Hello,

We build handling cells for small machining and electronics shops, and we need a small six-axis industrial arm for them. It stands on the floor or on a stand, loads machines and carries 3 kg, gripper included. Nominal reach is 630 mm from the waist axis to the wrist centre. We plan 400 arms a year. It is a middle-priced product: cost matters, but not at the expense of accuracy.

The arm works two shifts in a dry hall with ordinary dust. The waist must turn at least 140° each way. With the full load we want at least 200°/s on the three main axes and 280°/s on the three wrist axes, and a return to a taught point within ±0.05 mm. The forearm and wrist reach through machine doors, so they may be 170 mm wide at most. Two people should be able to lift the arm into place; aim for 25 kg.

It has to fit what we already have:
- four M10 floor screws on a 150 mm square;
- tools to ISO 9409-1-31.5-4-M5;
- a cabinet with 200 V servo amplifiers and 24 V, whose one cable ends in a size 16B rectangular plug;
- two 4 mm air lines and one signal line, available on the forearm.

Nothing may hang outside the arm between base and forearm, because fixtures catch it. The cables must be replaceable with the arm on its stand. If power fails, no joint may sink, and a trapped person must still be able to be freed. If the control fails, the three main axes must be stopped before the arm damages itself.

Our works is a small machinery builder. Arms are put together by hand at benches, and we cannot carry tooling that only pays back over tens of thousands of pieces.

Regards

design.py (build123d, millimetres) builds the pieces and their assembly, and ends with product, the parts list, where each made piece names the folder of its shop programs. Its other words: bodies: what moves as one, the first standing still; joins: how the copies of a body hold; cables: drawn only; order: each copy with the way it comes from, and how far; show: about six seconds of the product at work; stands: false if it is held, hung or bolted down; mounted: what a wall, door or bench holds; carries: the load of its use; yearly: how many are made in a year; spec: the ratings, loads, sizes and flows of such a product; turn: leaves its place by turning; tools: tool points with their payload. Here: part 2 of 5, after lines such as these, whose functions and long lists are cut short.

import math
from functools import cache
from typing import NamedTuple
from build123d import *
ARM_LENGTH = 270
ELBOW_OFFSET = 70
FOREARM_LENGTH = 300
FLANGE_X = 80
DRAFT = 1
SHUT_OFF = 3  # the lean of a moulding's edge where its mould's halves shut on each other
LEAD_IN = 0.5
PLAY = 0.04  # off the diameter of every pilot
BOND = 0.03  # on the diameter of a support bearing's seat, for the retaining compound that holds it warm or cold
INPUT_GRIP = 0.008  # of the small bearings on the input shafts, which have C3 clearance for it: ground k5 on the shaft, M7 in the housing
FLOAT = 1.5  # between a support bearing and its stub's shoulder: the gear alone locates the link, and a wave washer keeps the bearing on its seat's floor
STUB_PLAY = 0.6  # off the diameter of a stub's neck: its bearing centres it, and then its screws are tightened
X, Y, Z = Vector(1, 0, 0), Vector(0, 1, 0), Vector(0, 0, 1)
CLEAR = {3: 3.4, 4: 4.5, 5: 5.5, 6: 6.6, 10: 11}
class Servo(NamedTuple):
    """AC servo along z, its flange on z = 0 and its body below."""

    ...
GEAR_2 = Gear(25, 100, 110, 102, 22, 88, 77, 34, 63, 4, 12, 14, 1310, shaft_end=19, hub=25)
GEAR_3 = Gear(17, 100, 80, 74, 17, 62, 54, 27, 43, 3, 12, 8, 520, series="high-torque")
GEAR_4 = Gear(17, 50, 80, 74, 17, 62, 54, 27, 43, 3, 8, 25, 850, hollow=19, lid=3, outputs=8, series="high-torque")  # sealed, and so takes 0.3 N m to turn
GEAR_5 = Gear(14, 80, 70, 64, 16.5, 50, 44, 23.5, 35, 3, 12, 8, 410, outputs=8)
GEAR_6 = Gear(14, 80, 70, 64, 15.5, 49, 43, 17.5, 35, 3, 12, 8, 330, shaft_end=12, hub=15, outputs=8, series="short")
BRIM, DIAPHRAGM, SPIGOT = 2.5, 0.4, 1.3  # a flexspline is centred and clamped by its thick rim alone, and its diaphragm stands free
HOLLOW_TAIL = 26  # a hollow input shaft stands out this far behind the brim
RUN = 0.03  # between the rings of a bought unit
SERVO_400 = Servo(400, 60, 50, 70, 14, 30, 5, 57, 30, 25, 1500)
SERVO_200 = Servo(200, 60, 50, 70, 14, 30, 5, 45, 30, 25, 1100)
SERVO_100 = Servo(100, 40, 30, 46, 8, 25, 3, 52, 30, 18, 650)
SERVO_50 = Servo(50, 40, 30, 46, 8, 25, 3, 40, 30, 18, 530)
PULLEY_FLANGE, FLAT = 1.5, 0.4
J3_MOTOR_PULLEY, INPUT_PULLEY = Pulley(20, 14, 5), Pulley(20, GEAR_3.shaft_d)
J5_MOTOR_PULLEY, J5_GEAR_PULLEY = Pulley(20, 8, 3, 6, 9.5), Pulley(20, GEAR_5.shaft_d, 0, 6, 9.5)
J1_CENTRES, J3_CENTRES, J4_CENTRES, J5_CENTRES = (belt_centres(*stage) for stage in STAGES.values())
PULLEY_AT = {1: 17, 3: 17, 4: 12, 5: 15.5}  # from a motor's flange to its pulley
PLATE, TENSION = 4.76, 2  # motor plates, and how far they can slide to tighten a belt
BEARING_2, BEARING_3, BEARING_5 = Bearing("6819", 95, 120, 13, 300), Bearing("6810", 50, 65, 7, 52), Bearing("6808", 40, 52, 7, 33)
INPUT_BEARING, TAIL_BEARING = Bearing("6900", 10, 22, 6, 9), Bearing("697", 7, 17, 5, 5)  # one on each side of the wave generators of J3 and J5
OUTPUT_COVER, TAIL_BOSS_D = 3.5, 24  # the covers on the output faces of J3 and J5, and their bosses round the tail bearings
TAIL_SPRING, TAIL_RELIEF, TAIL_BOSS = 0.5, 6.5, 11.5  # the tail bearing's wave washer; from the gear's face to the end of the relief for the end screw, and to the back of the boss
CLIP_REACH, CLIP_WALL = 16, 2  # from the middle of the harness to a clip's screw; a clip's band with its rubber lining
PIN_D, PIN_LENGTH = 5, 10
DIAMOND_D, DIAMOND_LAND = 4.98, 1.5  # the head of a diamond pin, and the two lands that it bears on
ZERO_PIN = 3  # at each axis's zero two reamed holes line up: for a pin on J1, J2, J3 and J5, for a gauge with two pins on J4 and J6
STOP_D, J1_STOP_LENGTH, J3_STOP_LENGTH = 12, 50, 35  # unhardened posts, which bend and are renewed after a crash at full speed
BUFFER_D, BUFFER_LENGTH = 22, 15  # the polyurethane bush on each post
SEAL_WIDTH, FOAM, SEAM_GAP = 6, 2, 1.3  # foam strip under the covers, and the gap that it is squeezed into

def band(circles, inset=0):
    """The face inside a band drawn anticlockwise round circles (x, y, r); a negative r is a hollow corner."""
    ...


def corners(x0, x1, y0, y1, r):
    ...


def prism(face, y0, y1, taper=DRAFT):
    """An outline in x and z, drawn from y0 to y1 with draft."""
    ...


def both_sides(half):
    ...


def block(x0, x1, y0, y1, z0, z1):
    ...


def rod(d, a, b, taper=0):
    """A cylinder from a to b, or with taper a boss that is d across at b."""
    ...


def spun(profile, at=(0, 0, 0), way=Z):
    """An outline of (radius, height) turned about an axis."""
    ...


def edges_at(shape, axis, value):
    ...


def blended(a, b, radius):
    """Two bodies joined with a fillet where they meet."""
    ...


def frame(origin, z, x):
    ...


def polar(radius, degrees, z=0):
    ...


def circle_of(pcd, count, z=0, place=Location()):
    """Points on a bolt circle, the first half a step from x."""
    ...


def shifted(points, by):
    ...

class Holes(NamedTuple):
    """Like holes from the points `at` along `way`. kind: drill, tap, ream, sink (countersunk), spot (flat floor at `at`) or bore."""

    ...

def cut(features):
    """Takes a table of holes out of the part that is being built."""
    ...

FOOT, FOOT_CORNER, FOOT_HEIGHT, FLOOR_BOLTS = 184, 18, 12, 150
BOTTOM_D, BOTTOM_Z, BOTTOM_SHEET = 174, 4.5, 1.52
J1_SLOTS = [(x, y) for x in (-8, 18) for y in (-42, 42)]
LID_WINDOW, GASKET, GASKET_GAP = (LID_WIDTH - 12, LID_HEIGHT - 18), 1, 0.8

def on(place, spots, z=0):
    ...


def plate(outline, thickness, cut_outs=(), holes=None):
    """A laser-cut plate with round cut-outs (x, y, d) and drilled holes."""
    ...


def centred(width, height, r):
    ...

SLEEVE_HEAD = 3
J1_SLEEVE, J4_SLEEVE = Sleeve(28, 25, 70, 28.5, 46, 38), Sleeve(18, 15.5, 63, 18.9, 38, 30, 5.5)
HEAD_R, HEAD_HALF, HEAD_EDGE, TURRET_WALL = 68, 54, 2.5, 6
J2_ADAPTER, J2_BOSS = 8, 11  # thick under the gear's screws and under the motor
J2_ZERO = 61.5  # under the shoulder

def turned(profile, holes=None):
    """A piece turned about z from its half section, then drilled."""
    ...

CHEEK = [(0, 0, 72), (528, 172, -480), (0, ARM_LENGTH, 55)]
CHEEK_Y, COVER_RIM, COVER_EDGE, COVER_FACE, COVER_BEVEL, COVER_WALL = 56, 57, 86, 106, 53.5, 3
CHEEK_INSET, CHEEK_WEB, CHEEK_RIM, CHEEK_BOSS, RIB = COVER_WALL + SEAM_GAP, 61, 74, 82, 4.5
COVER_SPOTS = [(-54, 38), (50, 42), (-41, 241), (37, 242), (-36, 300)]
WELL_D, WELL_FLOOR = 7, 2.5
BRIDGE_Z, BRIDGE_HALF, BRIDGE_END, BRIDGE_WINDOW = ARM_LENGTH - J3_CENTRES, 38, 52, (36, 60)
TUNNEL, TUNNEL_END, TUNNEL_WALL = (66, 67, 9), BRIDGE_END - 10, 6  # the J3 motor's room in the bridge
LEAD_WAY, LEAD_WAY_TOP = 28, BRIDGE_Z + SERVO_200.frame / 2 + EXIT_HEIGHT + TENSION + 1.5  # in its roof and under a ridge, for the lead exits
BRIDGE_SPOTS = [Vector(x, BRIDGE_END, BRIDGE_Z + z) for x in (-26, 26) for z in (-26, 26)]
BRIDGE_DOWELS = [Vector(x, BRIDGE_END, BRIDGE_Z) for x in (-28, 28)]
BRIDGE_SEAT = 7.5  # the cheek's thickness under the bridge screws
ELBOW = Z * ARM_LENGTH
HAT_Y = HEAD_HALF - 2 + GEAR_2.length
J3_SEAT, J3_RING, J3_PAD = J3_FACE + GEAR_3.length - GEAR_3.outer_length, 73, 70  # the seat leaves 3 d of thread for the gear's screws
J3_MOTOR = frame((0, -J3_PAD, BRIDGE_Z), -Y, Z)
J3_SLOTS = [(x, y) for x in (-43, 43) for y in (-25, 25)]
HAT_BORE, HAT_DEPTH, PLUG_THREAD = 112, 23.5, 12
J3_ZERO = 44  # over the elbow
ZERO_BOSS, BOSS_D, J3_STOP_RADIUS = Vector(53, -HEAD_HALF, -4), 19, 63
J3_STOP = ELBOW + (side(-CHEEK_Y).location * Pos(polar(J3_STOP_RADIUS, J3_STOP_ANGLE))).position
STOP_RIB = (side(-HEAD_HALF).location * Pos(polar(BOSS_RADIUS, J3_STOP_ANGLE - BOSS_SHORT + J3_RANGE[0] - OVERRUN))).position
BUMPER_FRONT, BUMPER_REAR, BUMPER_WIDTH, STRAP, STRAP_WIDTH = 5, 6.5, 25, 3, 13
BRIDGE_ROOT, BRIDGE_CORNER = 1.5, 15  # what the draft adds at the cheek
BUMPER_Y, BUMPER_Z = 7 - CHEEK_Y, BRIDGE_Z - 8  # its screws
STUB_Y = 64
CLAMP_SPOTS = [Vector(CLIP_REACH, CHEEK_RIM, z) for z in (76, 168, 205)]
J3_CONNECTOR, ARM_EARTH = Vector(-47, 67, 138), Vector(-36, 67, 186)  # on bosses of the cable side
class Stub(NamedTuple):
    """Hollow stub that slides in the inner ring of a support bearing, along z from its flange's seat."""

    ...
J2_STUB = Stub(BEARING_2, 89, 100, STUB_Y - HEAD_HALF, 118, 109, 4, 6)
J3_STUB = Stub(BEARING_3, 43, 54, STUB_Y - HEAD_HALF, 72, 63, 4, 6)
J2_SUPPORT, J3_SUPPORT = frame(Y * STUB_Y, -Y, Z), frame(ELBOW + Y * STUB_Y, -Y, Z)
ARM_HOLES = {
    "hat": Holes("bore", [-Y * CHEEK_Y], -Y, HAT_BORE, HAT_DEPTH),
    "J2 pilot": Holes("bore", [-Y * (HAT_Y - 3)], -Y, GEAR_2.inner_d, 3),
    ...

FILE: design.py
CHEEK_HOLES = {
    "J2 stub": Holes("bore", [J2_SUPPORT.position], -Y, J2_STUB.hole_d, STUB_Y - CHEEK_Y + 1),
    "J3 stub": Holes("bore", [J3_SUPPORT.position], -Y, J3_STUB.hole_d, STUB_Y - CHEEK_Y + 1),
    "J2 stub screws": Holes("tap", circle_of(J2_STUB.pcd, J2_STUB.screws, 0, J2_SUPPORT), -Y, 4, STUB_Y - CHEEK_Y),
    "J3 stub screws": Holes("tap", circle_of(J3_STUB.pcd, J3_STUB.screws, 0, J3_SUPPORT), -Y, 4, STUB_Y - CHEEK_Y),
    "bridge seats": Holes("spot", shifted(BRIDGE_SPOTS, Y * BRIDGE_SEAT), -Y, 11, 3),
    "bridge screws": Holes("drill", shifted(BRIDGE_SPOTS, Y * BRIDGE_SEAT), -Y, CLEAR[5], BRIDGE_SEAT),
    "bridge dowels": Holes("ream", shifted(BRIDGE_DOWELS, Y * (CHEEK_WEB - BRIDGE_END)), -Y, PIN_D, CHEEK_WEB - BRIDGE_END),
    "clamp screws": Holes("tap", CLAMP_SPOTS, -Y, 3, 7, False),
    "connector screw": Holes("tap", [J3_CONNECTOR], -Y, 3, 7, False),
    "earth stud": Holes("tap", [ARM_EARTH], -Y, 4, ARM_EARTH.Y - CHEEK_Y),
    "cover screws": Holes("tap", [(x, CHEEK_BOSS, z) for x, z in COVER_SPOTS], -Y, 3, 9, False),
}


def cheek(s, stock=0):
    """A web with a rim and the cover's bosses, on the side s of the arm; the mould parts on its inner face."""
    with BuildPart() as tray:
        add(prism(band(CHEEK, CHEEK_INSET), s * CHEEK_Y, s * CHEEK_RIM))
        pocket = prism(band(CHEEK, CHEEK_INSET + RIB), s * (CHEEK_RIM + 1), s * CHEEK_WEB, 2)
        add(pocket.fillet(3, edges_at(pocket, Y, s * CHEEK_WEB)), mode=Mode.SUBTRACT)
        add([rod(7, (x, s * (CHEEK_Y + 1), z), (x, s * (CHEEK_BOSS + stock), z), 1.5) for x, z in COVER_SPOTS])
    return tray.part


def bridge_outline(grow=0):
    return corners(-BRIDGE_HALF - grow, BRIDGE_HALF + grow, BRIDGE_Z - BRIDGE_HALF - grow, BRIDGE_Z + BRIDGE_HALF + grow, BRIDGE_CORNER + grow)


def lead_way():
    return corners(-LEAD_WAY / 2, LEAD_WAY / 2, BRIDGE_Z, LEAD_WAY_TOP, 3)


def arm_body(stock=0):
    """The driving cheek with its hat over the J2 gear, and the bridge that houses the J3 motor."""
    with BuildPart() as body:
        add(cheek(-1, stock))
        add(spun([(0, CHEEK_Y + 1), (66, CHEEK_Y + 1), (65, CHEEK_RIM - 1), (61.5, 78.5), (48 - 0.87 * stock, HAT_Y + 8 + stock), (0, HAT_Y + 8 + stock)], way=-Y))
        add(rod(96, ELBOW - Y * (CHEEK_Y + 1), ELBOW - Y * J3_RING, 2))
        add(rod(9, (0, -CHEEK_Y - 1, -J2_ZERO), (0, -CHEEK_Y - HAT_DEPTH, -J2_ZERO), DRAFT))
        add(prism(band([(J3_STOP.X, J3_STOP.Z, STOP_D + 2), (0, ARM_LENGTH - 40, STOP_D + 6)]), -CHEEK_Y - 1, 1 - J3_RING))
        add(rod(2 * STOP_D, J3_STOP - Y, J3_STOP - Y * (J3_STOP_LENGTH - BUFFER_LENGTH + 7), DRAFT))
        add([rod(11, p + Y * (J3_PAD - CHEEK_WEB + 1), p - Y * stock, 2) for p in on(J3_MOTOR, J3_SLOTS)])
        add(prism(band(bridge_outline(BRIDGE_ROOT)), -CHEEK_Y, BRIDGE_END + stock))
        add(prism(band(lead_way(), -TUNNEL_WALL), -CHEEK_Y, TUNNEL_END + 2))
    return body.part


def arm_room():
    """The hat's hollow, the way for the J3 gear, and the motor's tunnel."""
    with BuildPart() as room:
        cored, floor = HAT_BORE / 2 - 2, CHEEK_Y + HAT_DEPTH
        add(spun([(0, CHEEK_Y - 10), (cored, CHEEK_Y - 10), (cored, floor - 1.5), (cored - 1.5, floor), (47, HAT_Y - 3), (42, HAT_Y - 3), (41, HAT_Y - 2), (31, HAT_Y - 2), (28, HAT_Y + 1), (0, HAT_Y + 1)], way=-Y))
        add(rod(GEAR_3.inner_d + 3, ELBOW - Y * (CHEEK_Y - 10), ELBOW - Y * (J3_PAD + 10)))
        add(prism(Pos(0, BRIDGE_Z) * centred(*TUNNEL), -J3_PAD - 10, TUNNEL_END, 0))
        add(prism(band(lead_way()), -J3_PAD - 10, TUNNEL_END - 3, 0))
        add(prism(Pos(0, BRIDGE_Z) * centred(*BRIDGE_WINDOW, 6), TUNNEL_END - 1, BRIDGE_END + 10, 0))
    return room.part


def make_upper_arm():
    with BuildPart() as arm:
        add(arm_body())
        add(arm_room(), mode=Mode.SUBTRACT)
        cut(ARM_HOLES)
    return arm.part


def bumper_forms():
    """The saddle with a strap up each side of the bridge, and the bridge's room in it."""
    bridge, r = bridge_outline(BRIDGE_ROOT), BRIDGE_CORNER + BRIDGE_ROOT
    (rear, low, _), (front, _, _) = bridge[:2]
    reach = BRIDGE_HALF + BRIDGE_ROOT + STRAP
    saddle = prism(band([(rear, low, r + BUMPER_REAR), (front, low, r + BUMPER_FRONT)]), -CHEEK_Y, BUMPER_WIDTH - CHEEK_Y)
    strap = prism(band(bridge_outline(BRIDGE_ROOT + STRAP)), -CHEEK_Y, STRAP_WIDTH - CHEEK_Y)
    saddle_ends, strap_ends = [(-60, 60, 2), (reach - 2, 60, 2), (reach - 2, low - 14, 2), (-60, low + 9, 2)], corners(-60, 60, 60, BUMPER_Z + 6, 2)
    saddle, strap = (form & prism(band(ends), -CHEEK_Y, BUMPER_WIDTH - CHEEK_Y, SHUT_OFF) for form, ends in ((saddle, saddle_ends), (strap, strap_ends)))
    mouth = CLEAR[4] / 2 + 10 * math.sin(math.radians(SHUT_OFF))
    notch = Solid.extrude(Plane.YZ.offset(-60) * band([(BUMPER_Y, BUMPER_Z, CLEAR[4] / 2), (BUMPER_Y + 10, BUMPER_Z, mouth)]), X * 120)
    outside = saddle + strap - notch
    return outside, outside & prism(band(bridge), -CHEEK_Y, 0)


def make_bumper():
    return moulding(bumper_forms())


def cheek_body(stock=0):
    """The cable side of the upper arm, with a collar that meets the bridge."""
    with BuildPart() as body:
        add(cheek(1, stock))
        add(rod(J2_STUB.flange_d + 2, Y * (CHEEK_Y + 1), Y * (STUB_Y + stock), 2))
        add(rod(J3_STUB.flange_d + 2, ELBOW + Y * (CHEEK_Y + 1), ELBOW + Y * (STUB_Y + stock), 2))
        add([rod(9, (p.X, CHEEK_Y + 1, p.Z), p + Y * stock, 2) for p in (*CLAMP_SPOTS, J3_CONNECTOR, ARM_EARTH)])
        add(prism(band(bridge_outline(4)), CHEEK_Y, BRIDGE_END - stock, 20))
    return body.part


def cheek_window():
    return prism(Pos(0, BRIDGE_Z) * centred(*BRIDGE_WINDOW, 6), CHEEK_Y, STUB_Y + 10, -2) + prism(Pos(0, BRIDGE_Z) * centred(*BRIDGE_WINDOW, 6), CHEEK_Y, BRIDGE_END - 10, -2)


def make_support_cheek():
    with BuildPart() as piece:
        add(cheek_body())
        add(cheek_window(), mode=Mode.SUBTRACT)
        cut(CHEEK_HOLES)
    return piece.part


def dome(outline, inset, rim, edge, face, bevel, radius):
    """A cover's form on the -y side: a drafted wall from rim to edge, then a bevel up to a flat face."""
    with BuildPart() as form:
        add(prism(band(outline, inset), -rim, -edge))
        extrude(form.faces().sort_by(Axis.Y)[0], amount=face - edge, taper=bevel)
        fillet(edges_at(form.part, Y, -edge), radius)
        fillet(edges_at(form.part, Y, -face), radius)
    return form.part


def shell_forms(outline, inset, rim, edge, face, bevel, radius, wall):
    """Outside and inside of such a cover."""
    drop = wall * math.tan(math.radians(bevel / 2))
    return dome(outline, inset, rim, edge, face, bevel, radius), dome(outline, inset + wall, rim, edge - drop, face - wall, bevel, radius - wall)


def arm_cover_forms():
    """The outside with its screw wells, and the hollow round them."""
    outside, inside = shell_forms(CHEEK, 0, COVER_RIM, COVER_EDGE, COVER_FACE, COVER_BEVEL, 7, COVER_WALL)
    floor = CHEEK_BOSS + WELL_FLOOR
    wells = [spun([(0, CHEEK_BOSS), (CLEAR[3] / 2, CHEEK_BOSS), (CLEAR[3] / 2, floor), (WELL_D / 2 - 0.3, floor), (WELL_D / 2 + 0.1, COVER_FACE), (0, COVER_FACE)], (x, 0, z), -Y) for x, z in COVER_SPOTS]
    posts = [rod(10.4, (x, -COVER_FACE, z), (x, -CHEEK_BOSS, z), DRAFT) for x, z in COVER_SPOTS]
    return outside.cut(*wells), inside.cut(*posts)


def moulding(forms):
    with BuildPart() as shell:
        add(forms[0])
        add(forms[1], mode=Mode.SUBTRACT)
    return shell.part


@cache
def make_belt_cover():
    return moulding(arm_cover_forms())


def make_cable_cover():
    with BuildPart() as cover:
        add(make_belt_cover())
        mirror(about=Plane.XZ, mode=Mode.REPLACE)
    return cover.part


# ---------------------------------------------------------------- elbow: origin on J3, x along the forearm
ELBOW_SIDE = [(-56, 44, 25), (77, 43, 23), (73, 117, 26), (-26, 88, 54)]
ELBOW_HALF, ELBOW_EDGE, ELBOW_WALL, BARREL_R = 52.5, 20, 5, 50
NECK_D, NECK_END = 95, 132
SEAM_X, SEAM_Z, SEAM_REAR, LID_WALL = 92, 62, 50, 2.5
ELBOW_FOAM, ELBOW_GAP = 3, 2  # a thicker strip, for a seam that stays as cast
BEAD, BEAD_D, BEAD_HALF = Vector(SEAM_X + 2, 0, 132), 6, 30  # along the top of the seam
SEAM_FRONT = [(SEAM_X - 15 + (z - BEAD.Z) * math.tan(math.radians(SHUT_OFF)), z, 15) for z in (SEAM_Z + 15, 170)]  # leans forward about the bead
ELBOW_SEAM = [(-110, SEAM_REAR + 10, 10), (-22, SEAM_REAR + 10, 10), (2, SEAM_Z - 10, -10), *SEAM_FRONT, (-110, 170, 10)]
ROLL = Z * ELBOW_OFFSET
J4_X = 102
J4_GEAR = frame(ROLL + X * J4_X, X, Z)
J4_MOTOR = frame(ROLL + Z * J4_CENTRES + X * (J4_X - HOLLOW_TAIL - PULLEY_AT[4]), X, -Z)
SMALL_SLOTS = [(x, y) for x in (-8, 8) for y in (-29.5, 29.5)]
PILLAR_SPOTS, PILLAR = [Vector(x, y, 48) for x in (-38, 38) for y in (-31, 31)], 80
J4_ZERO = ROLL + Vector(NECK_END - 6, 0, NECK_D / 2 + 6)
ELBOW_CLAMP = Vector(-41, -CLIP_REACH, 26.5)  # on the floor, so that the harness twists in its whole loop as well as in the J4 sleeve
J4_CONNECTOR, ELBOW_EARTH = Vector(-8, -42, PILLAR_SPOTS[0].Z), Vector(-56, 26, 34)
ELBOW_HOLES = {
    "J3 pilot": Holes("bore", [-Y * HEAD_HALF], Y, GEAR_3.inner_d, 2),
    "J3 screws": Holes("drill", circle_of(GEAR_3.inner_pcd, GEAR_3.outputs, 0, frame(-Y * (HEAD_HALF - 2), Y, Z)), Y, CLEAR[3], 7),
    "cover boss": Holes("bore", [-Y * (HEAD_HALF - 2)], Y, TAIL_BOSS_D + 1, 8),
    "J3 zero pin": Holes("ream", [(0, -HEAD_HALF, J3_ZERO)], Y, ZERO_PIN, 5, False),
    "J4 zero pin": Holes("ream", [J4_ZERO], -Z, ZERO_PIN, 6, False),
    "zero screw": Holes("tap", [ZERO_BOSS + Y * 3], Y, 5, 7, False),
    "zero screw seat": Holes("spot", [ZERO_BOSS + Y * 3], Y, 10.5, 5),
    "bearing seat": Holes("bore", [Y * HEAD_HALF], -Y, BEARING_3.outer_d + BOND, BEARING_3.width),
    "J3 screw seats": Holes("spot", circle_of(GEAR_3.inner_pcd, GEAR_3.outputs, 6, frame(-Y * (HEAD_HALF - 2), Y, Z)), -Y, 7.5, 3),
    "J4 seat": Holes("bore", [ROLL + X * NECK_END], -X, GEAR_4.outer_d, NECK_END - J4_X),
    "J4 screws": Holes("tap", circle_of(GEAR_4.outer_pcd, GEAR_4.screws, 0, J4_GEAR), -X, 3, J4_X - SEAM_X - 1),
    "motor bosses": Holes("spot", on(J4_MOTOR, SMALL_SLOTS, PLATE), X, 12, 3),
    "motor screws": Holes("tap", on(J4_MOTOR, SMALL_SLOTS, PLATE), X, 4, 9, False),
    "pillar seats": Holes("spot", [*PILLAR_SPOTS, J4_CONNECTOR], -Z, 10, 3),
    "pillars": Holes("tap", PILLAR_SPOTS, -Z, 4, 9),
    "clamp seat": Holes("spot", [ELBOW_CLAMP], -Z, 10, 3),
    "clip screw": Holes("tap", [ELBOW_CLAMP], -Z, 3, 6.5, False),
    "connector screw": Holes("tap", [J4_CONNECTOR], -Z, 3, 7, False),
    "earth seat": Holes("spot", [ELBOW_EARTH], -Z, 11, 3),
    "earth stud": Holes("tap", [ELBOW_EARTH], -Z, 4, 8, False),
}


def elbow_form(inset=0):
    """The -y half of the elbow's box: drafted from y = 0 for the casting, and upward for the cover."""
    slab = prism(band(ELBOW_SIDE, inset - 0.5), 3, inset - ELBOW_HALF, 2 * DRAFT)
    slab = slab.fillet(ELBOW_EDGE - inset, edges_at(slab, Y, inset - ELBOW_HALF))
    return slab.rotate(Axis(Z * SEAM_REAR, X), -DRAFT).split(Plane.XZ)


def elbow_body(stock=0):
    """The box flows into the J3 barrel below and the J4 neck in front."""
    half = blended(elbow_form(), rod(NECK_D, ROLL + X * 60, ROLL + X * (NECK_END + stock)) & block(0, 200, -60, 0, 0, 200), 14)
    half = blended(half, rod(2 * BARREL_R - 2, (0, 0, 0), -Y * 75, DRAFT), 8)
    with BuildPart() as body:
        add(half)
        add(block(-100, 200, -HEAD_HALF - stock, 0, -100, 200), mode=Mode.INTERSECT)
        mirror(about=Plane.XZ)
        boss = rod(BOSS_D, ZERO_BOSS + Y * 14, ZERO_BOSS - Y * stock, 2)
        add(boss.fillet(5, edges_at(boss, Y, ZERO_BOSS.Y + 14)))
        bead = rod(BEAD_D, BEAD, BEAD - Y * BEAD_HALF, DRAFT)
        add(both_sides(bead.fillet(2.5, edges_at(bead, Y, -BEAD_HALF))))
        add(rod(BOSS_D, (STOP_RIB.X, 0, STOP_RIB.Z), STOP_RIB - Y * stock, DRAFT))
        add(both_sides(prism(band(corners(NECK_END - 12, NECK_END - 0.5, 110, J4_ZERO.Z, 2)), 0, -20, 2)))  # J4 zero mark
    return body.part


def elbow_room(stock=0):
    """The hollow and the open top, less the bosses for the J4 motor, the cover's pillars and the harness."""
    bore, gear = BEARING_3.outer_d / 2 - 1.5, GEAR_4.outer_d / 2 - 2
    with BuildPart() as room:
        add(both_sides(elbow_form(ELBOW_WALL)))
        add(block(-100, SEAM_X + 1, -60, 60, 0, 200), mode=Mode.INTERSECT)
        add([rod(2 * BARREL_R, Y * a, Y * b) for a, b in ((-60, 9 - HEAD_HALF), (HEAD_HALF - 10, 60))], mode=Mode.SUBTRACT)
        inner = BARREL_R - ELBOW_WALL
        add(spun([(0, 9 - HEAD_HALF), (inner - 4, 9 - HEAD_HALF), (inner, 13 - HEAD_HALF), (inner, HEAD_HALF - 14), (inner - 4, HEAD_HALF - 10), (bore, HEAD_HALF - 10), (bore, 65), (0, 65)], way=Y))
        add(spun([(0, SEAM_X - 5), (30, SEAM_X - 5), (30, J4_X + 2), (gear, J4_X + 2), (gear, NECK_END + 10), (0, NECK_END + 10)], ROLL, X))
        add(prism(band(ELBOW_SEAM), -70, 70, 0))
        add([rod(10, (SEAM_X + 2, p.Y, p.Z), p - X * stock, DRAFT) for p in on(J4_MOTOR, SMALL_SLOTS, PLATE)], mode=Mode.SUBTRACT)
        lugs = [(p, 10.5) for p in PILLAR_SPOTS] + [(J4_CONNECTOR, 14), (ELBOW_EARTH, 14)]
        add([Solid.extrude(Pos(0, 0, p.Z + 1.5) * band([(p.X, p.Y, 4.8), (p.X, math.copysign(ELBOW_HALF - 3, p.Y), 6)]), -Z * high) for p, high in lugs], mode=Mode.SUBTRACT)
        add(rod(9, ELBOW_CLAMP - Z * 11, ELBOW_CLAMP + Z * 1.5), mode=Mode.SUBTRACT)
    return room.part


def make_elbow():
    with BuildPart() as elbow:
        add(elbow_body())
        add(elbow_room(), mode=Mode.SUBTRACT)
        cut(ELBOW_HOLES)
    return elbow.part


def elbow_cover_forms():
    zone = prism(band(ELBOW_SEAM, ELBOW_GAP), -70, 70, 0)
    seat = PILLAR_SPOTS[0].Z + PILLAR
    wells = [spun([(0, 0), (CLEAR[4] / 2, 0), (CLEAR[4] / 2, WELL_FLOOR), (4.1, WELL_FLOOR), (4.4, 20), (0, 20)], (p.X, p.Y, seat)) for p in PILLAR_SPOTS]
    posts = [rod(12.4, (p.X, p.Y, seat + 20), (p.X, p.Y, seat), DRAFT) for p in PILLAR_SPOTS]
    room = both_sides(elbow_form(LID_WALL)).cut(*posts)
    roots = room.edges().filter_by(lambda e: e.center().Z > seat + 0.5 and any(all(post.shell().distance_to(e @ t) < 0.01 for t in (0.1, 0.9)) for post in posts) and e.geom_type != GeomType.LINE)
    return (both_sides(elbow_form()) & zone).cut(*wells), room.fillet(LID_WALL / 2, roots) & zone


def make_elbow_cover():
    return moulding(elbow_cover_forms())


# ---------------------------------------------------------------- forearm: origin on J5, x along J4
FORK_REAR, FORK_HIGH, FORK_R, FORK_HALF, FORK_GAP, THROAT_X = -147, 43, 41, 51, 36.5, -70
FORK = [(FORK_REAR + 13, 13 - FORK_HIGH, 13), (-70, 30 - FORK_HIGH, 30), (0, 0, FORK_R), (-70, FORK_HIGH - 30, 30), (FORK_REAR + 13, FORK_HIGH - 13, 13)]
BEAM = [(FORK_REAR + 6, 4 - FORK_HIGH, 6), (-70, 29 - FORK_HIGH, 30), (0, 0, FORK_R), (-70, FORK_HIGH - 29, 30), (FORK_REAR + 6, FORK_HIGH - 4, 6)]
FORK_INSET = FORK_HALF * math.tan(math.radians(DRAFT))
FORK_COVER_EDGE, FORK_COVER_FACE, FORK_COVE = 67, 76, 4.8
FORK_SPOTS = [(FORK_REAR + 6, 0), (-22, -35), (-22, 35)]
SCOOP_R, SCOOP_SLOPE = 40, 27
SCOOPS = [Rot(turn, 0, 0) * Pos(THROAT_X, 0, FORK_HIGH - 8.5) * Rot(0, SCOOP_SLOPE, 0) * Pos(-4.5, 0, 0) for turn in (180, 0)]  # on each scoop's floor, x toward the lip's edge
COLLAR_X, COLLAR = NECK_END + 2 - FOREARM_LENGTH, 10
J4_FACE = J4_X + GEAR_4.length - FOREARM_LENGTH
J4_OUTPUT = frame(X * J4_FACE, X, Z)
WRIST_HALF = 35
J5_FACE = WRIST_HALF - 2 + OUTPUT_COVER
J5_GEAR = frame(-Y * (J5_FACE + GEAR_5.length), Y, X)
FORK_SEAT = J5_FACE + GEAR_5.length - GEAR_5.outer_length  # leaves over 2 d of thread for the gear's screws
FORK_WEB, J5_PAD, THROAT_HOLE = FORK_GAP + 4.5, 47, 63
J5_MOTOR = frame((-J5_CENTRES, -J5_PAD, 0), -Y, X)
J5_STUB = Stub(BEARING_5, 33, 54, FORK_SEAT - WRIST_HALF, 69, 62, 3, 6)
J5_SUPPORT = frame(Y * FORK_SEAT, -Y, X)
OUTLET_SPOTS, TOOL_SOCKET_SPOT = [Vector(-130, y, FORK_HIGH - 1.5) for y in (-22, -6)], Vector(-130, 16, FORK_HIGH - 1.5)
OUTLET_WALL = 8
FORK_CLAMP, FORK_REACH, FORK_EARTH = Vector(-41, FORK_HALF, -11.5), 12, Vector(-53, FORK_HALF, -9)
FORK_CONNECTORS = [Vector(THROAT_X - 6.5, FORK_HALF, z) for z in (19, -9.5)]  # of J5 and J6
J5_ZERO = J5_STUB.pcd / 2
FORK_HOLES = {
    "J4 pilot": Holes("bore", [X * (J4_FACE - 3)], X, GEAR_4.inner_d, 3),
    "J4 screws": Holes("drill", circle_of(GEAR_4.inner_pcd, GEAR_4.outputs, 0, J4_OUTPUT), X, CLEAR[3], 8),
    "sleeve": Holes("drill", [X * J4_FACE], X, 19, 8),
    "sleeve screws": Holes("tap", circle_of(J4_SLEEVE.pcd, 3, 0, J4_OUTPUT), X, 3, 8),
    "sleeve seat": Holes("spot", [X * (J4_FACE + 8)], -X, J4_SLEEVE.flange_d + 2, 3),
    "J4 screw seats": Holes("spot", circle_of(47, GEAR_4.outputs, 8, J4_OUTPUT), -X, 15, 3),
    "J5 seat": Holes("bore", [-Y * FORK_HALF], Y, GEAR_5.outer_d, FORK_HALF - FORK_SEAT),
    "J5 way": Holes("bore", [-Y * FORK_SEAT], Y, GEAR_5.inner_d + 3, FORK_SEAT - FORK_GAP + 1),
    "J5 screws": Holes("tap", circle_of(GEAR_5.outer_pcd, GEAR_5.screws, GEAR_5.outer_length, J5_GEAR), Y, 3, FORK_SEAT - FORK_GAP),
    "motor bosses": Holes("spot", on(J5_MOTOR, SMALL_SLOTS), Y, 12, 3),
    "motor screws": Holes("tap", on(J5_MOTOR, SMALL_SLOTS), Y, 4, 8),
    "belt cover": Holes("tap", [(x, -FORK_HALF, z) for x, z in FORK_SPOTS], Y, 3, 8, False),
    "stub recess": Holes("bore", [Y * FORK_HALF], -Y, J5_STUB.flange_d + 1, FORK_HALF - FORK_SEAT),
    "stub": Holes("bore", [Y * FORK_SEAT], -Y, J5_STUB.hole_d, FORK_SEAT - FORK_GAP + 1),
    "stub screws": Holes("tap", circle_of(J5_STUB.pcd, J5_STUB.screws, 0, J5_SUPPORT), -Y, 3, FORK_SEAT - FORK_GAP),
    "cable cover": Holes("tap", [(x, FORK_HALF, z) for x, z in FORK_SPOTS], -Y, 3, 8, False),
    "clip and connectors": Holes("tap", [FORK_CLAMP, *FORK_CONNECTORS], -Y, 3, 7, False),
    "earth stud": Holes("tap", [FORK_EARTH], -Y, 4, 8, False),
    "outlet seats": Holes("spot", OUTLET_SPOTS, -Z, 14, 5),
    "socket seat": Holes("spot", [TOOL_SOCKET_SPOT], -Z, 19, 5),
    "air outlets": Holes("tap", OUTLET_SPOTS, -Z, 8, OUTLET_WALL),
    "tool socket": Holes("tap", [TOOL_SOCKET_SPOT], -Z, 12, OUTLET_WALL),
    "J4 zero pin": Holes("ream", [(COLLAR_X + COLLAR / 2, 0, NECK_D / 2)], -Z, ZERO_PIN, 6, False),
    "J5 zero pin": Holes("ream", [(J5_ZERO, FORK_SEAT, 0)], -Y, ZERO_PIN, FORK_SEAT - FORK_GAP),
}


def forearm_body(stock=0):
    """A flat-sided beam in front of a round collar; the mould parts on y = 0."""
    with BuildPart() as body:
        add(both_sides(prism(band(BEAM), 0, -FORK_HALF - stock)))
        r = NECK_D / 2
        add(spun([(0, J4_FACE - 3 - stock), (37 - 0.4 * stock, J4_FACE - 3 - stock), (38.5, COLLAR_X - 0.5), (r - 0.5, COLLAR_X), (r, COLLAR_X + 0.5), (r, COLLAR_X + COLLAR - 1), (r - 1, COLLAR_X + COLLAR), (39, COLLAR_X + COLLAR + 3), (39, FORK_REAR + 8), (0, FORK_REAR + 8)], way=X))
    return body.part


def fork_gap():
    """The wrist's room between the cheeks, with a flared throat whose lips are scooped for the nose."""
    throat = [(THROAT_X - 14, -FORK_HIGH - 5), (60, -FORK_HIGH - 5), (60, FORK_HIGH + 5), (THROAT_X - 14, FORK_HIGH + 5), (THROAT_X, FORK_HIGH - 8), (THROAT_X, 8 - FORK_HIGH)]
    scoops = [place * rod(2 * SCOOP_R, (-25, 0, SCOOP_R), (8, 0, SCOOP_R)) & block(-150, 0, -FORK_GAP, FORK_GAP, -60, 60) for place in SCOOPS]
    return prism(Face(Wire.make_polygon(throat)), -FORK_GAP, FORK_GAP, 0).fuse(*scoops)

def forearm_room(stock=0):
    """The motor bay, a pocket in each cheek, and the ways for gear and stub."""
    rear, front, high = FORK_REAR + 5, THROAT_X - 9, FORK_HIGH - 6
    with BuildPart() as room:
        add(prism(band(corners(rear, front, -high, high, 8)), 8 - J5_PAD, FORK_HALF + 10, 0))
        add(prism(band(corners(rear, front, -high, high, 8)), -FORK_HALF - 10, 2 - J5_PAD, 0))
        add(prism(band(corners(-J5_CENTRES - 28, -J5_CENTRES + 23, -21.5, 21.5, 5)), -J5_PAD, 0, 0))
        for s in (-1, 1):
            add(prism(band(corners(front + 5, -38, -high + 1, high - 1, 8)), s * FORK_WEB, s * (FORK_HALF + 10), 0))
            add(spun([(0, FORK_GAP - 1), (25, FORK_GAP - 1), (25, FORK_SEAT + 2), (33, FORK_SEAT + 2), (33, FORK_HALF + 10), (0, FORK_HALF + 10)], way=Y * s))
            add(prism(band([(*FORK_SPOTS[0], 4.5), (FORK_REAR, 0, 6)]), s * (FORK_HALF - 12), s * (FORK_HALF + stock), 0), mode=Mode.SUBTRACT)
        add(prism(band(corners(rear - 3, TOOL_SOCKET_SPOT.X + 10, TOOL_SOCKET_SPOT.Z - OUTLET_WALL, FORK_HIGH, 3)), -30, 26, 0), mode=Mode.SUBTRACT)
        add([rod(8, p - Y * 12, p + Y * stock, 2) for p in (FORK_CLAMP, FORK_EARTH, *FORK_CONNECTORS)], mode=Mode.SUBTRACT)
        add([rod(10, p + Y * 3, p - Y * stock) for p in on(J5_MOTOR, SMALL_SLOTS)], mode=Mode.SUBTRACT)
        add([rod(THROAT_HOLE, X * (J4_FACE + 10), X * (rear + 5)), rod(THROAT_HOLE, X * (front - 5), X * (THROAT_X + 1))])
        add(fork_gap())
    return room.part


def make_forearm():
    with BuildPart() as fork:
        add(forearm_body())
        add(forearm_room(), mode=Mode.SUBTRACT)
        cut(FORK_HOLES)
    return fork.part


def fork_lugs(radius):
    """Outlines that tie each screw of a forearm cover to the nearest edge."""
    return [band([(x, z, radius), (x - 12 * (z == 0), z * 1.35, radius)]) for x, z in FORK_SPOTS]


def forearm_cover_forms():
    rim, floor = FORK_HALF + GASKET_GAP, FORK_HALF + 13
    outside, inside = shell_forms(FORK, FORK_INSET, rim, FORK_COVER_EDGE, FORK_COVER_FACE, 45, 3.5, LID_WALL)
    coves = [prism(lug, -FORK_COVER_FACE - 1, -floor) for lug in fork_lugs(FORK_COVE)]
    holes = [rod(CLEAR[3], (x, -floor - 1, z), (x, -rim, z), 0.6 * DRAFT) for x, z in FORK_SPOTS]
    posts = [prism(lug, -floor + 2, -rim) for lug in fork_lugs(3.6)] + [prism(lug, -FORK_COVER_FACE, -floor + 2) for lug in fork_lugs(FORK_COVE + 2)]
    return outside.cut(*coves, *holes), inside.cut(*posts)


def make_forearm_cover():
    return moulding(forearm_cover_forms())


def make_forearm_gasket():
    with BuildPart() as gasket:
        with BuildSketch():
            add(band(FORK, FORK_INSET + 0.2))
            add(band(FORK, FORK_INSET + 4.2).cut(*fork_lugs(4.7)), mode=Mode.SUBTRACT)
            with Locations(*FORK_SPOTS):
                Circle(CLEAR[3] / 2, mode=Mode.SUBTRACT)
        extrude(amount=GASKET)
    return gasket.part


# ---------------------------------------------------------------- wrist: origin on J5, x along J6
WRIST_R, WRIST_SEAM, EAR_R, NOSE_D, NOSE_X, NOSE_BORE = 40, -15, 31, 74, 47, 54
TAIL_SIDE, TAIL_HALF = [(-50, -22, 11), (0, -29, 11), (0, 29, 11), (-50, 22, 11)], 33
TAIL_SPOTS = [Vector(WRIST_SEAM, y, z) for y in (-29, 29) for z in (-34, 34)]
J6_FLANGE, J6_ADAPTER, NOSE_RING_END = 3, 13, 74
WRIST_THROAT, J6_ZERO, WRIST_EARTH = 50, GEAR_6.outer_pcd / 2, Vector(WRIST_SEAM, 0, -28.5)
NOSE_WAY_D, NOSE_WAY_Z, NOSE_WAY_DEPTH = 14.287, 24.75, 37  # along the top of the nose's bore and between two screws, for the motor's lead exits
J6_GEAR = frame(X * (NOSE_X + J6_FLANGE), X, Y)
J6_MOTOR = J6_GEAR * Pos(0, 0, -J6_ADAPTER) * Rot(0, 0, 90)
ZERO_PLATE, ZERO_SPOTS = frame((NOSE_X - 6, 0, -NOSE_D / 2 - 3), -Z, Y), [(-8, 0), (8, 0)]
WRIST_HOLES = {
    "J5 pilot": Holes("bore", [-Y * WRIST_HALF], Y, GEAR_5.inner_d, 2),
    "cover boss": Holes("bore", [-Y * (WRIST_HALF - 2)], Y, TAIL_BOSS_D + 1, 7),
    "J5 screws": Holes("drill", circle_of(GEAR_5.inner_pcd, GEAR_5.outputs, GEAR_5.length + OUTPUT_COVER, J5_GEAR), Y, CLEAR[3], 6),
    "bearing seat": Holes("bore", [Y * WRIST_HALF], -Y, BEARING_5.outer_d + BOND, BEARING_5.width),
    "throat": Holes("spot", [(0, 0, 0)], -Y, WRIST_THROAT, WRIST_HALF - BEARING_5.width),
    "zero pin": Holes("ream", [(J5_ZERO, WRIST_HALF, 0)], -Y, ZERO_PIN, 4, False),
    "J5 screw seats": Holes("spot", circle_of(GEAR_5.inner_pcd, GEAR_5.outputs, GEAR_5.length + OUTPUT_COVER + 5, J5_GEAR), -Y, 6.5, 2 * (WRIST_HALF - BEARING_5.width)),  # DIN 974, sunk past the throat
    "J6 pilot": Holes("bore", [X * NOSE_X], -X, NOSE_BORE, 24),
    "J6 screws": Holes("tap", circle_of(GEAR_6.outer_pcd, GEAR_6.screws, -J6_FLANGE, J6_GEAR), -X, 3, 9, False),
    "cover screws": Holes("tap", TAIL_SPOTS, X, 3, 7, False),
    "earth stud": Holes("tap", [WRIST_EARTH], X, 4, 8, False),
    "zero plate": Holes("tap", on(ZERO_PLATE, ZERO_SPOTS), Z, 3, 5, False),
}


def wrist_body(stock=0):
    """A barrel about J5 that flows into the nose; behind the cover's seam only two ears remain."""
    barrel = prism(band([(-30, 3 - WRIST_R, 2), (0, 0, WRIST_R), (-30, WRIST_R - 3, 2)]), 0, -60)
    half = blended(barrel, rod(NOSE_D, X * 1, X * (NOSE_X + stock)) & block(0, 100, -60, 0, -60, 60), 5)
    with BuildPart() as body:
        add(half)
        add(block(WRIST_SEAM, 100, -WRIST_HALF - stock, 0, -60, 60), mode=Mode.INTERSECT)
        add(rod(2 * EAR_R, -Y * (WRIST_HALF - 8), -Y * (WRIST_HALF + stock)))
        mirror(about=Plane.XZ)
        add(both_sides(prism(band(corners(NOSE_X - 11.5, NOSE_X - 0.5, ZERO_PLATE.position.Z, -30, 1)), 0, -13)))
    return body.part


def wrist_room():
    """The J6 motor's room, open at both ends and on the cable side, less the lug for the earth stud."""
    inner = WRIST_HALF - 8
    with BuildPart() as room:
        with BuildSketch(Plane.YZ.offset(-40)):
            RectangleRounded(2 * inner, 2 * WRIST_R - 14, 13)
        extrude(amount=40 + 23.5)
        add(prism(band([(-45, -25, 8.5), (0, 0, WRIST_R - 6), (-45, 25, 8.5)]), -inner, inner, 0), mode=Mode.INTERSECT)
        add(rod(NOSE_BORE - 3, X * 10, X * (NOSE_X + 10)))
        add(rod(WRIST_THROAT - 3, (0, 0, 0), Y * 45))
        add(Solid.extrude(Plane.YZ.offset(WRIST_SEAM) * band([(0, WRIST_EARTH.Z, 4.5), (0, 4 - WRIST_R, 6)]), X * 13), mode=Mode.SUBTRACT)
    return room.part


def make_wrist():
    with BuildPart() as wrist:
        add(wrist_body())
        add(wrist_room(), mode=Mode.SUBTRACT)
        with BuildSketch(Plane.YZ.offset(NOSE_X)):
            SlotCenterToCenter(2 * NOSE_WAY_Z, NOSE_WAY_D, rotation=90)
            split(bisect_by=Plane.XZ, keep=Keep.BOTTOM)
        extrude(amount=-NOSE_WAY_DEPTH, mode=Mode.SUBTRACT)
        cut(WRIST_HOLES)
    return wrist.part


def ear_room():
    """What the wrist's two ears and their seals take out of the cover's sides."""
    return rod(2 * (EAR_R + SEAM_GAP), -Y * 2 * WRIST_HALF, Y * 2 * WRIST_HALF)


def wrist_cover_forms():
    def cup(inset):
        plan = band([(-44, 18.6 - TAIL_HALF, 18), (10, 17.6 - TAIL_HALF, 18), (10, TAIL_HALF - 17.6, 18), (-44, TAIL_HALF - 18.6, 18)], inset)
        return prism(band(TAIL_SIDE, inset), -40, 40, 0) & Solid.extrude(Pos(0, 0, -50) * plan, Z * 100) & block(-100, WRIST_SEAM, -50, 50, -50, 50)

    def coves(radius, end):
        shapes = [Plane.YZ.offset(-70) * band(corners(*sorted((p.Y - math.copysign(radius, p.Y), 2 * p.Y)), *sorted((p.Z - math.copysign(radius, p.Z), 2 * p.Z)), radius)) for p in TAIL_SPOTS]
        return [Solid.extrude_taper(shape, X * (70 + end), DRAFT) for shape in shapes]

    holes = [rod(CLEAR[3], p, p - X * 4) for p in TAIL_SPOTS]
    return cup(0).cut(*coves(4.2, WRIST_SEAM - WELL_FLOOR), *holes, ear_room()), cup(LID_WALL).cut(*coves(6.4, WRIST_SEAM))


def make_wrist_cover():
    return moulding(wrist_cover_forms())


def make_zero_plate():
    """The slot between its screws marks J6's zero."""
    return plate(band([(x, y, 4) for x, y in ZERO_SPOTS]) - band([(0, -1, 1), (0, 1, 1)]), BOTTOM_SHEET, [(x, y, CLEAR[3]) for x, y in ZERO_SPOTS])


# ---------------------------------------------------------------- turned pieces of the drives
SEAL_2, SEAL_6, SEAL_NOSE, INPUT_SEAL = (GEAR_2.hub, 35, 5), (GEAR_6.hub, 24, 5), (50, 58, 4), (12, 18, 3)  # shaft, seat, width
INPUT_FLANGE, STUB_FLANGE = {GEAR_3: 4, GEAR_5: 2}, 3.5
INPUT_SEAL_Z, INPUT_BEARING_Z = -1, 2.5  # the seal lies outside the bearing, which runs in the gear's grease
INPUT_NOSE = INPUT_BEARING_Z + INPUT_BEARING.width
TOOL_D, TOOL_PCD, TOOL_RECESS, TOOL_PILOT = 40, 31.5, 20, 12  # ISO 9409-1-31.5-4-M5
TOOL_FACE, NOSE_FACE = FLANGE_X - J6_GEAR.position.X, NOSE_RING_END - J6_GEAR.position.X
COVER_SPIGOT = 1.5  # of the output covers and the output disc, in the gear's bore
DISC_RIM, DISC_FACE, DISC_BOSS, DISC_PCD = GEAR_6.length + 2.5, GEAR_6.length + 4.5, 37, 29  # the disc between the J6 gear and the tool flange


def step_out(r, z, way):
    """The two corners of a chamfer on a shaft of radius r that ends at z; way points along the shaft."""
    return [(r - LEAD_IN, z), (r, z + way * LEAD_IN)][::way]


def step_in(r, z, way):
    """The same at the mouth of a bore."""
    return [(r, z + way * LEAD_IN), (r + LEAD_IN, z)][::way]


def motor_spots(servo, z=0):
    return circle_of(servo.pcd, 4, z)[:: 1 if servo.frame == 60 else 2]


def ring_spots(gear, z=0):
    return circle_of(gear.outer_pcd, gear.screws, z)


def output_spots(gear, z):
    return circle_of(gear.inner_pcd, gear.outputs, z)


def flange_spots(z):
    """Three pairs of screws between the tool's own holes."""
    return [polar(DISC_PCD / 2, a + b, z) for a in (90, 180, 270) for b in (-15, 15)]


def rim_bore(gear):
    return gear.outer_pcd - 17


def spigot(gear):
    """The corners of a pilot in the flexspline's rim."""
    r = (rim_bore(gear) - PLAY) / 2
    return [(r, 0), (r, SPIGOT - 0.3), (r - 0.3, SPIGOT)]


def cover_spigot(gear):
    """The corners of a pilot in the bore of the circular spline."""
    r = gear.cup_d / 2 + RUN - PLAY / 2
    return [*step_out(r, gear.length - COVER_SPIGOT, 1), (r, gear.length)]


def seal_seat(seal, servo):
    """From the gear's side of an adapter to the motor's pilot: a shoulder and the seat of the lip seal."""
    _, seat, width = seal
    return [(seat / 2 - 2, SPIGOT), (seat / 2 - 2, 0), (seat / 2, 0), *step_in(seat / 2, -width, 1), (servo.pilot_d / 2, -width)]


J2_ADAPTER_PROFILE = [
    *step_in(SERVO_400.pilot_d / 2, -J2_BOSS, 1), *step_out(41, -J2_BOSS, 1), (41, -J2_ADAPTER), *step_out(GEAR_2.outer_d / 2 - 0.15, -J2_ADAPTER, 1), (GEAR_2.outer_d / 2 - 0.15, 0),
    *spigot(GEAR_2), *seal_seat(SEAL_2, SERVO_400),
]  # fmt: skip
J2_ADAPTER_HOLES = {
    "gear screws": Holes("drill", ring_spots(GEAR_2, -J2_ADAPTER), Z, CLEAR[4], J2_ADAPTER),
    "motor screws": Holes("tap", motor_spots(SERVO_400, -J2_BOSS), Z, 4, 7.5, False),  # blind, as they lie inside the O-ring
}
J6_ADAPTER_PROFILE = [
    *step_in(SERVO_50.pilot_d / 2, -J6_ADAPTER, 1), *step_out((NOSE_BORE - PLAY) / 2, -J6_ADAPTER, 1), ((NOSE_BORE - PLAY) / 2, -J6_FLANGE), *step_out(GEAR_6.outer_d / 2, -J6_FLANGE, 1), (GEAR_6.outer_d / 2, 0),
    *spigot(GEAR_6), *seal_seat(SEAL_6, SERVO_50),
]  # fmt: skip
J6_ADAPTER_HOLES = {
    "gear screws": Holes("drill", ring_spots(GEAR_6, -J6_FLANGE), Z, CLEAR[3], J6_FLANGE),
    "motor screws": Holes("tap", motor_spots(SERVO_50, -J6_ADAPTER), Z, 4, 8.5, False),
}
NOSE_RING_PROFILE = [
    *step_in(SEAL_NOSE[1] / 2, GEAR_6.outer_length, 1), *step_out(GEAR_6.outer_d / 2, GEAR_6.outer_length, 1), (GEAR_6.outer_d / 2, NOSE_FACE - 1), (GEAR_6.outer_d / 2 - 1, NOSE_FACE),
    (TOOL_D / 2 + 0.5, NOSE_FACE), (TOOL_D / 2 + 0.5, NOSE_FACE - 1.5), (SEAL_NOSE[0] / 2 + 1, NOSE_FACE - 1.5), (SEAL_NOSE[0] / 2 + 1, DISC_RIM), (SEAL_NOSE[1] / 2, DISC_RIM),
]  # fmt: skip
NOSE_RING_HOLES = {
    "screws": Holes("drill", ring_spots(GEAR_6, NOSE_FACE), -Z, CLEAR[3], NOSE_FACE - GEAR_6.outer_length),
    "screw heads": Holes("spot", ring_spots(GEAR_6, NOSE_FACE - 3), -Z, 6.5, 3),
    "zero pin": Holes("ream", [(J6_ZERO, 0, NOSE_FACE)], -Z, ZERO_PIN, 4, False),  # in line with the flange's pin hole
}
OUTPUT_DISC_PROFILE = [  # closes the gear's grease in, and the flange seal runs on its rim
    (0, GEAR_6.length + 0.5), (4, GEAR_6.length + 0.5), (4, GEAR_6.length - COVER_SPIGOT), *cover_spigot(GEAR_6), (SEAL_NOSE[0] / 2, GEAR_6.length), *step_out(SEAL_NOSE[0] / 2, DISC_RIM, -1),
    (DISC_BOSS / 2, DISC_RIM), *step_out(DISC_BOSS / 2, DISC_FACE, -1), *step_in(TOOL_PILOT / 2, DISC_FACE, -1), (TOOL_PILOT / 2, DISC_FACE - 2.3), (0, DISC_FACE - 2.3),
]  # fmt: skip
OUTPUT_DISC_HOLES = {
    "gear screws": Holes("drill", output_spots(GEAR_6, DISC_RIM), -Z, CLEAR[3], DISC_RIM - GEAR_6.length),
    "flange screws": Holes("tap", flange_spots(DISC_FACE), -Z, 3, DISC_FACE - GEAR_6.length + COVER_SPIGOT),
}
TOOL_FLANGE_PROFILE = [
    (0, DISC_FACE - 2), *step_out((TOOL_PILOT - PLAY) / 2, DISC_FACE - 2, 1), ((TOOL_PILOT - PLAY) / 2, DISC_FACE), *step_out(TOOL_D / 2, DISC_FACE, 1), *step_out(TOOL_D / 2, TOOL_FACE, -1),
    *step_in(TOOL_RECESS / 2, TOOL_FACE, -1), (TOOL_RECESS / 2, TOOL_FACE - 4), (5, TOOL_FACE - 4), (5, TOOL_FACE - 4.5), (0, TOOL_FACE - 7.5),
]  # fmt: skip
TOOL_FLANGE_HOLES = {
    "disc screws": Holes("drill", flange_spots(TOOL_FACE), -Z, CLEAR[3], TOOL_FACE - DISC_FACE),
    "screw heads": Holes("spot", flange_spots(TOOL_FACE - 3.2), -Z, 6, 3.2),
    "tool screws": Holes("tap", circle_of(TOOL_PCD, 4, TOOL_FACE), -Z, 5, TOOL_FACE - DISC_FACE),
    "tool pin": Holes("ream", [(TOOL_PCD / 2, 0, TOOL_FACE)], -Z, PIN_D, TOOL_FACE - DISC_FACE),
}
INPUT_SEAT = {gear: -flange - 0.5 for gear, flange in INPUT_FLANGE.items()}  # of the pulley
INPUT_END = {gear: INPUT_SEAT[gear] - pulley.length for gear, pulley in ((GEAR_3, INPUT_PULLEY), (GEAR_5, J5_GEAR_PULLEY))}
INPUT_R, SHORT = (INPUT_PULLEY.bore - PLAY / 2) / 2, 0.2  # each step of an input shaft ends short, so that its end screw clamps both bearings and the wave generator
UNDERCUT_D, UNDERCUT_WIDTH = INPUT_BEARING.bore - 0.4, 1.1  # the ground seat runs out before the collar, whose seal track is hardened and ground


def input_shaft_profile(gear):
    collar, near, tail = INPUT_SEAL[0] / 2, (INPUT_BEARING.bore + INPUT_GRIP) / 2, (TAIL_BEARING.bore + INPUT_GRIP) / 2
    hub, step, end = INPUT_NOSE - SHORT, gear.length - SHORT, gear.length + TAIL_BEARING.width - SHORT
    return [
        (0, INPUT_END[gear]), *step_out(INPUT_R, INPUT_END[gear], 1), (INPUT_R, INPUT_SEAT[gear]), *step_out(collar, INPUT_SEAT[gear], 1), (collar, INPUT_BEARING_Z - 0.3), (collar - 0.3, INPUT_BEARING_Z),
        (near, INPUT_BEARING_Z), *step_out(near, hub, -1), (INPUT_R, hub), (INPUT_R, step - 0.5), (tail, step), *step_out(tail, end, -1), (0, end),
    ]  # fmt: skip


def input_shaft_holes(gear):
    return {"end screw": Holes("tap", [Z * (gear.length + TAIL_BEARING.width - SHORT)], -Z, 3, 8.5, False)}


def input_flats(gear):
    return [(INPUT_END[gear], INPUT_SEAT[gear] - 1), (INPUT_NOSE + 0.5, gear.length)]


def input_housing_profile(gear):
    seat, seal, rim, back = (INPUT_BEARING.outer_d - INPUT_GRIP) / 2, INPUT_SEAL[1] / 2, gear.outer_d / 2 - 0.2, -INPUT_FLANGE[gear]
    return [
        (seal - 1.5, back), *step_out(rim, back, 1), (rim, 0), *spigot(gear), (seat + 3, SPIGOT), *step_out(seat + 3, INPUT_NOSE, -1),
        *step_in(seat, INPUT_NOSE, -1), (seat, INPUT_BEARING_Z), *step_in(seal, INPUT_BEARING_Z, -1), (seal, INPUT_SEAL_Z), (seal - 1.5, INPUT_SEAL_Z),
    ]  # fmt: skip


def input_housing_holes(gear):
    return {"gear screws": Holes("drill", ring_spots(gear, -INPUT_FLANGE[gear]), Z, CLEAR[3], INPUT_FLANGE[gear])}


def output_cover_profile(gear):
    """Closes the gear's grease in, holds the tail bearing, and carries the link on its rim."""
    rim, boss, seat = (gear.inner_d - PLAY / 2) / 2, TAIL_BOSS_D / 2, (TAIL_BEARING.outer_d + PLAY / 2) / 2
    face, back, floor, relief = (gear.length + z for z in (0, OUTPUT_COVER, TAIL_BEARING.width + TAIL_SPRING, TAIL_RELIEF))
    return [
        (0, relief + 3), (5, relief), (5, floor), (seat, floor), *step_in(seat, face - COVER_SPIGOT, 1), *cover_spigot(gear), (rim, face), *step_out(rim, back, -1),
        (boss, back), *step_out(boss, face + TAIL_BOSS, -1), (0, face + TAIL_BOSS),
    ]  # fmt: skip


def output_cover_holes(gear):
    return {"gear screws": Holes("drill", output_spots(gear, gear.length + OUTPUT_COVER), -Z, CLEAR[3], OUTPUT_COVER)}


def stub_profile(stub):
    neck, seat, end = (stub.hole_d - STUB_PLAY) / 2, (stub.bearing.bore - PLAY / 2) / 2, stub.reach + stub.bearing.width
    back = stub.reach - FLOAT
    shoulder = [*step_out(neck, back - 1, -1), (seat + 1.5, back - 1), (seat + 1.5, back)] if neck > seat + 3 else step_out(neck, back, -1)
    return [
        (stub.bore / 2, 1 - STUB_FLANGE), (stub.bore / 2 + 1, -STUB_FLANGE), *step_out(stub.flange_d / 2, -STUB_FLANGE, 1), (stub.flange_d / 2, 0), (neck, 0),
        *shoulder, (seat, back), *step_out(seat, end, -1), (stub.bore / 2 + 1, end), (stub.bore / 2, end - 1),
    ]  # fmt: skip


def stub_holes(stub):
    screws = {"screws": Holes("drill", circle_of(stub.pcd, stub.screws, -STUB_FLANGE), Z, CLEAR[stub.screw], STUB_FLANGE)}
    return screws | ({"way for the zero pin": Holes("drill", [(J5_ZERO, 0, -STUB_FLANGE)], Z, ZERO_PIN + 1, STUB_FLANGE)} if stub is J5_STUB else {})


def sleeve_profile(sleeve):
    bore, outside, pilot, flange = sleeve.bore / 2, sleeve.outside / 2, sleeve.pilot / 2, sleeve.flange_d / 2
    end = SLEEVE_HEAD + sleeve.nose
    mouth = [(pilot, SLEEVE_HEAD), (pilot, end), (bore + 1, end), (bore, end - 1)] if sleeve.nose else [(bore + 1.5, end), (bore, end - 1.5)]
    return [*step_in(bore, -sleeve.length, 1), *step_out(outside, -sleeve.length, 1), (outside, -7.5), (pilot, -7), (pilot, 0), (flange, 0), *step_out(flange, SLEEVE_HEAD, -1), *mouth]


def sleeve_holes(sleeve):
    return {"screws": Holes("drill", circle_of(sleeve.pcd, 3, SLEEVE_HEAD), -Z, CLEAR[3], SLEEVE_HEAD)}


def make_j2_adapter():
    return turned(J2_ADAPTER_PROFILE, J2_ADAPTER_HOLES)


def make_j6_adapter():
    return turned(J6_ADAPTER_PROFILE, J6_ADAPTER_HOLES)


def make_nose_ring():
    return turned(NOSE_RING_PROFILE, NOSE_RING_HOLES)


def make_output_disc():
    return turned(OUTPUT_DISC_PROFILE, OUTPUT_DISC_HOLES)


def make_tool_flange():
    return turned(TOOL_FLANGE_PROFILE, TOOL_FLANGE_HOLES)


def make_input_housing(gear):
    return turned(input_housing_profile(gear), input_housing_holes(gear))


def make_output_cover(gear):
    return turned(output_cover_profile(gear), output_cover_holes(gear))


def make_input_shaft(gear):
    with BuildPart() as shaft:
        add(turned(input_shaft_profile(gear), input_shaft_holes(gear)))
        add(tube(UNDERCUT_D, INPUT_SEAL[0], INPUT_BEARING_Z, INPUT_BEARING_Z + UNDERCUT_WIDTH), mode=Mode.SUBTRACT)
        add([block(INPUT_R - FLAT, 5, -4, 4, a, b) for a, b in input_flats(gear)], mode=Mode.SUBTRACT)
    return shaft.part


def make_stub(stub):
    return turned(stub_profile(stub), stub_holes(stub))


def make_sleeve(sleeve):
    with BuildPart() as piece:
        add(turned(sleeve_profile(sleeve), sleeve_holes(sleeve)))
        if sleeve.nose:
            add(block(0, sleeve.pilot, -sleeve.pilot, sleeve.pilot, SLEEVE_HEAD, SLEEVE_HEAD + sleeve.nose), mode=Mode.SUBTRACT)
    return piece.part


class MotorPlate(NamedTuple):
    servo: Servo
    outline: list
    slots: list
    screw: int

    @property
    def holes(self):
        return {"motor screws": Holes("tap", circle_of(self.servo.pcd, 4, PLATE), -Z, 4, PLATE)}


J1_PLATE = MotorPlate(SERVO_400, [(-24.5, -24.5, 5), (-10, -42, 8), (20, -42, 8), (25, -25, 5), (25, 25, 5), (20, 42, 8), (-10, 42, 8), (-24.5, 24.5, 5)], J1_SLOTS, 5)  # 2 clear of the base's wall when slid right out
J3_PLATE = MotorPlate(SERVO_200, corners(-52, 52, -33, 33, 8), J3_SLOTS, 4)
SMALL_PLATE = MotorPlate(SERVO_100, corners(-23, 23, -36, 36, 8), SMALL_SLOTS, 4)


def make_motor_plate(sizes, drilled=True):
    with BuildPart() as piece:
        with BuildSketch():
            add(band(sizes.outline))
            Circle(sizes.servo.pilot_d / 2 + 0.15, mode=Mode.SUBTRACT)
            with Locations(*sizes.slots):
                SlotCenterToCenter(2 * TENSION, CLEAR[sizes.screw] + 0.3, mode=Mode.SUBTRACT)
        extrude(amount=PLATE)
        cut(sizes.holes if drilled else {})
    return piece.part


# ---------------------------------------------------------------- bought parts, to their catalogue sizes
OUTPUT_GROOVE = 0.78  # deep, for a 1 mm cord
INSERT_DEPTH, HOOD_X, HOOD_END, GLAND_END = 9, 28, 77, 95
TERMINAL, LOCK_WASHER, TIE_WIDTH = 0.8, 0.5, 3.6
TERMINAL_END = 14  # from the stud to the mouth of its barrel
CONNECTOR_EAR, CONNECTOR_HALF, CONNECTOR_END = 2, 8, 18  # along x: the socket lies each way from its screw, and the plug ends beyond it
CONNECTOR_SECTION, CONNECTOR_LEADS = (4, 24, 0, 9), (19, 9)  # in y and z; where the power lead and the encoder lead enter
WASHERS = {3: (3.2, 9, 0.8), 4: (4.3, 9, 0.8), 5: (5.3, 10, 1), 10: (10.5, 20, 2)}


@cache
def hexagon(across_flats, z0, z1):
    with BuildPart() as piece:
        with BuildSketch(Plane.XY.offset(z0)):
            RegularPolygon(across_flats / 2, 6, major_radius=False)
        extrude(amount=z1 - z0)
    return piece.part


def tube(bore, outside, z0, z1):
    return spun([(bore / 2, z0), (outside / 2, z0), (outside / 2, z1), (bore / 2, z1)])


@cache
def make_screw(standard):
    kind, size = standard.split()
    d, length = (int(n) for n in size[1:].split("x"))
    r, shank = d / 2, [(0, -length), (0.38 * d, -length), (d / 2, 0.12 * d - length)]
    if kind == "ISO4762":
        head = {3: 2.75, 4: 3.5, 5: 4.25, 10: 8}[d]
        top, key, profile = d, {3: 2.5, 4: 3, 5: 4, 10: 8}[d], [(r, 0), (head, 0), (head, 0.9 * d), (0.9 * head, d)]
    elif kind == "ISO7380":
        top, key, profile = 0.55 * d, {3: 2, 4: 2.5, 5: 3}[d], [(r, 0), (0.95 * d, 0), (0.95 * d, 0.08 * d), (0.75 * d, 0.35 * d), (0.4 * d, 0.55 * d)]
    elif kind == "ISO10642":
        top, key, profile = 0, {3: 2, 4: 2.5}[d], [(r, -0.62 * d), (1.12 * d, 0)]
    else:
        top, key, profile = 0, 1.5, [(r, 0)]
    return spun([*shank, *profile, (0, top)]) - hexagon(key, top - 0.45 * d, top)


def make_anchor_bolt():  # drawn down to the floor, without the thread that lies in the user's stand
    return make_screw(f"ISO4762 M10x{FOOT_HEIGHT}")


def make_washer(d):
    return tube(*WASHERS[d][:2], 0, WASHERS[d][2])


def make_pin(d, length):
    return spun([(0, 0), *step_out(d / 2, 0, 1), *step_out(d / 2, length, -1), (0, length)])


def make_diamond_pin():
    """Its shank is pressed in. Its head bears on two lands along x, and is relieved along y."""
    r, land, shank = DIAMOND_D / 2, DIAMOND_LAND / 2, PIN_LENGTH / 2
    with BuildPart() as pin:
        add(spun([(0, 0), *step_out(PIN_D / 2, 0, 1), (PIN_D / 2, shank), (r, shank), *step_out(r, PIN_LENGTH, -1), (0, PIN_LENGTH)]))
        with BuildSketch(Plane.XY.offset(shank)):
            Circle(PIN_D)
            Polygon((r, -land), (r, land), (0, 0.8 * r), (-r, land), (-r, -land), (0, -0.8 * r), align=None, mode=Mode.SUBTRACT)
        extrude(amount=shank, mode=Mode.SUBTRACT)
    return pin.part


def make_buffer():
    """Drawn free: its bore is 0.2 smaller than its post."""
    return tube(STOP_D - 0.2, BUFFER_D, 0, BUFFER_LENGTH)


def make_wave_washer():  # drawn flat, as high as it is fitted
    return tube(TAIL_BEARING.outer_d - 3.5, TAIL_BEARING.outer_d - 0.3, 0, TAIL_SPRING)


def preload_washer_size(bearing):
    """Its bore and outside: it bears on the inner ring alone."""
    return bearing.bore + 0.4, round(bearing.bore + 0.28 * (bearing.outer_d - bearing.bore), 1)


def make_preload_washer(bearing):  # drawn flat, as high as it is fitted
    return tube(*preload_washer_size(bearing), 0, FLOAT)


def make_hat_plug():
    return rod(PLUG_THREAD, (0, 0, 0), -Z * 7) + rod(17, (0, 0, 0), Z * 3) - hexagon(6, -3, 3)
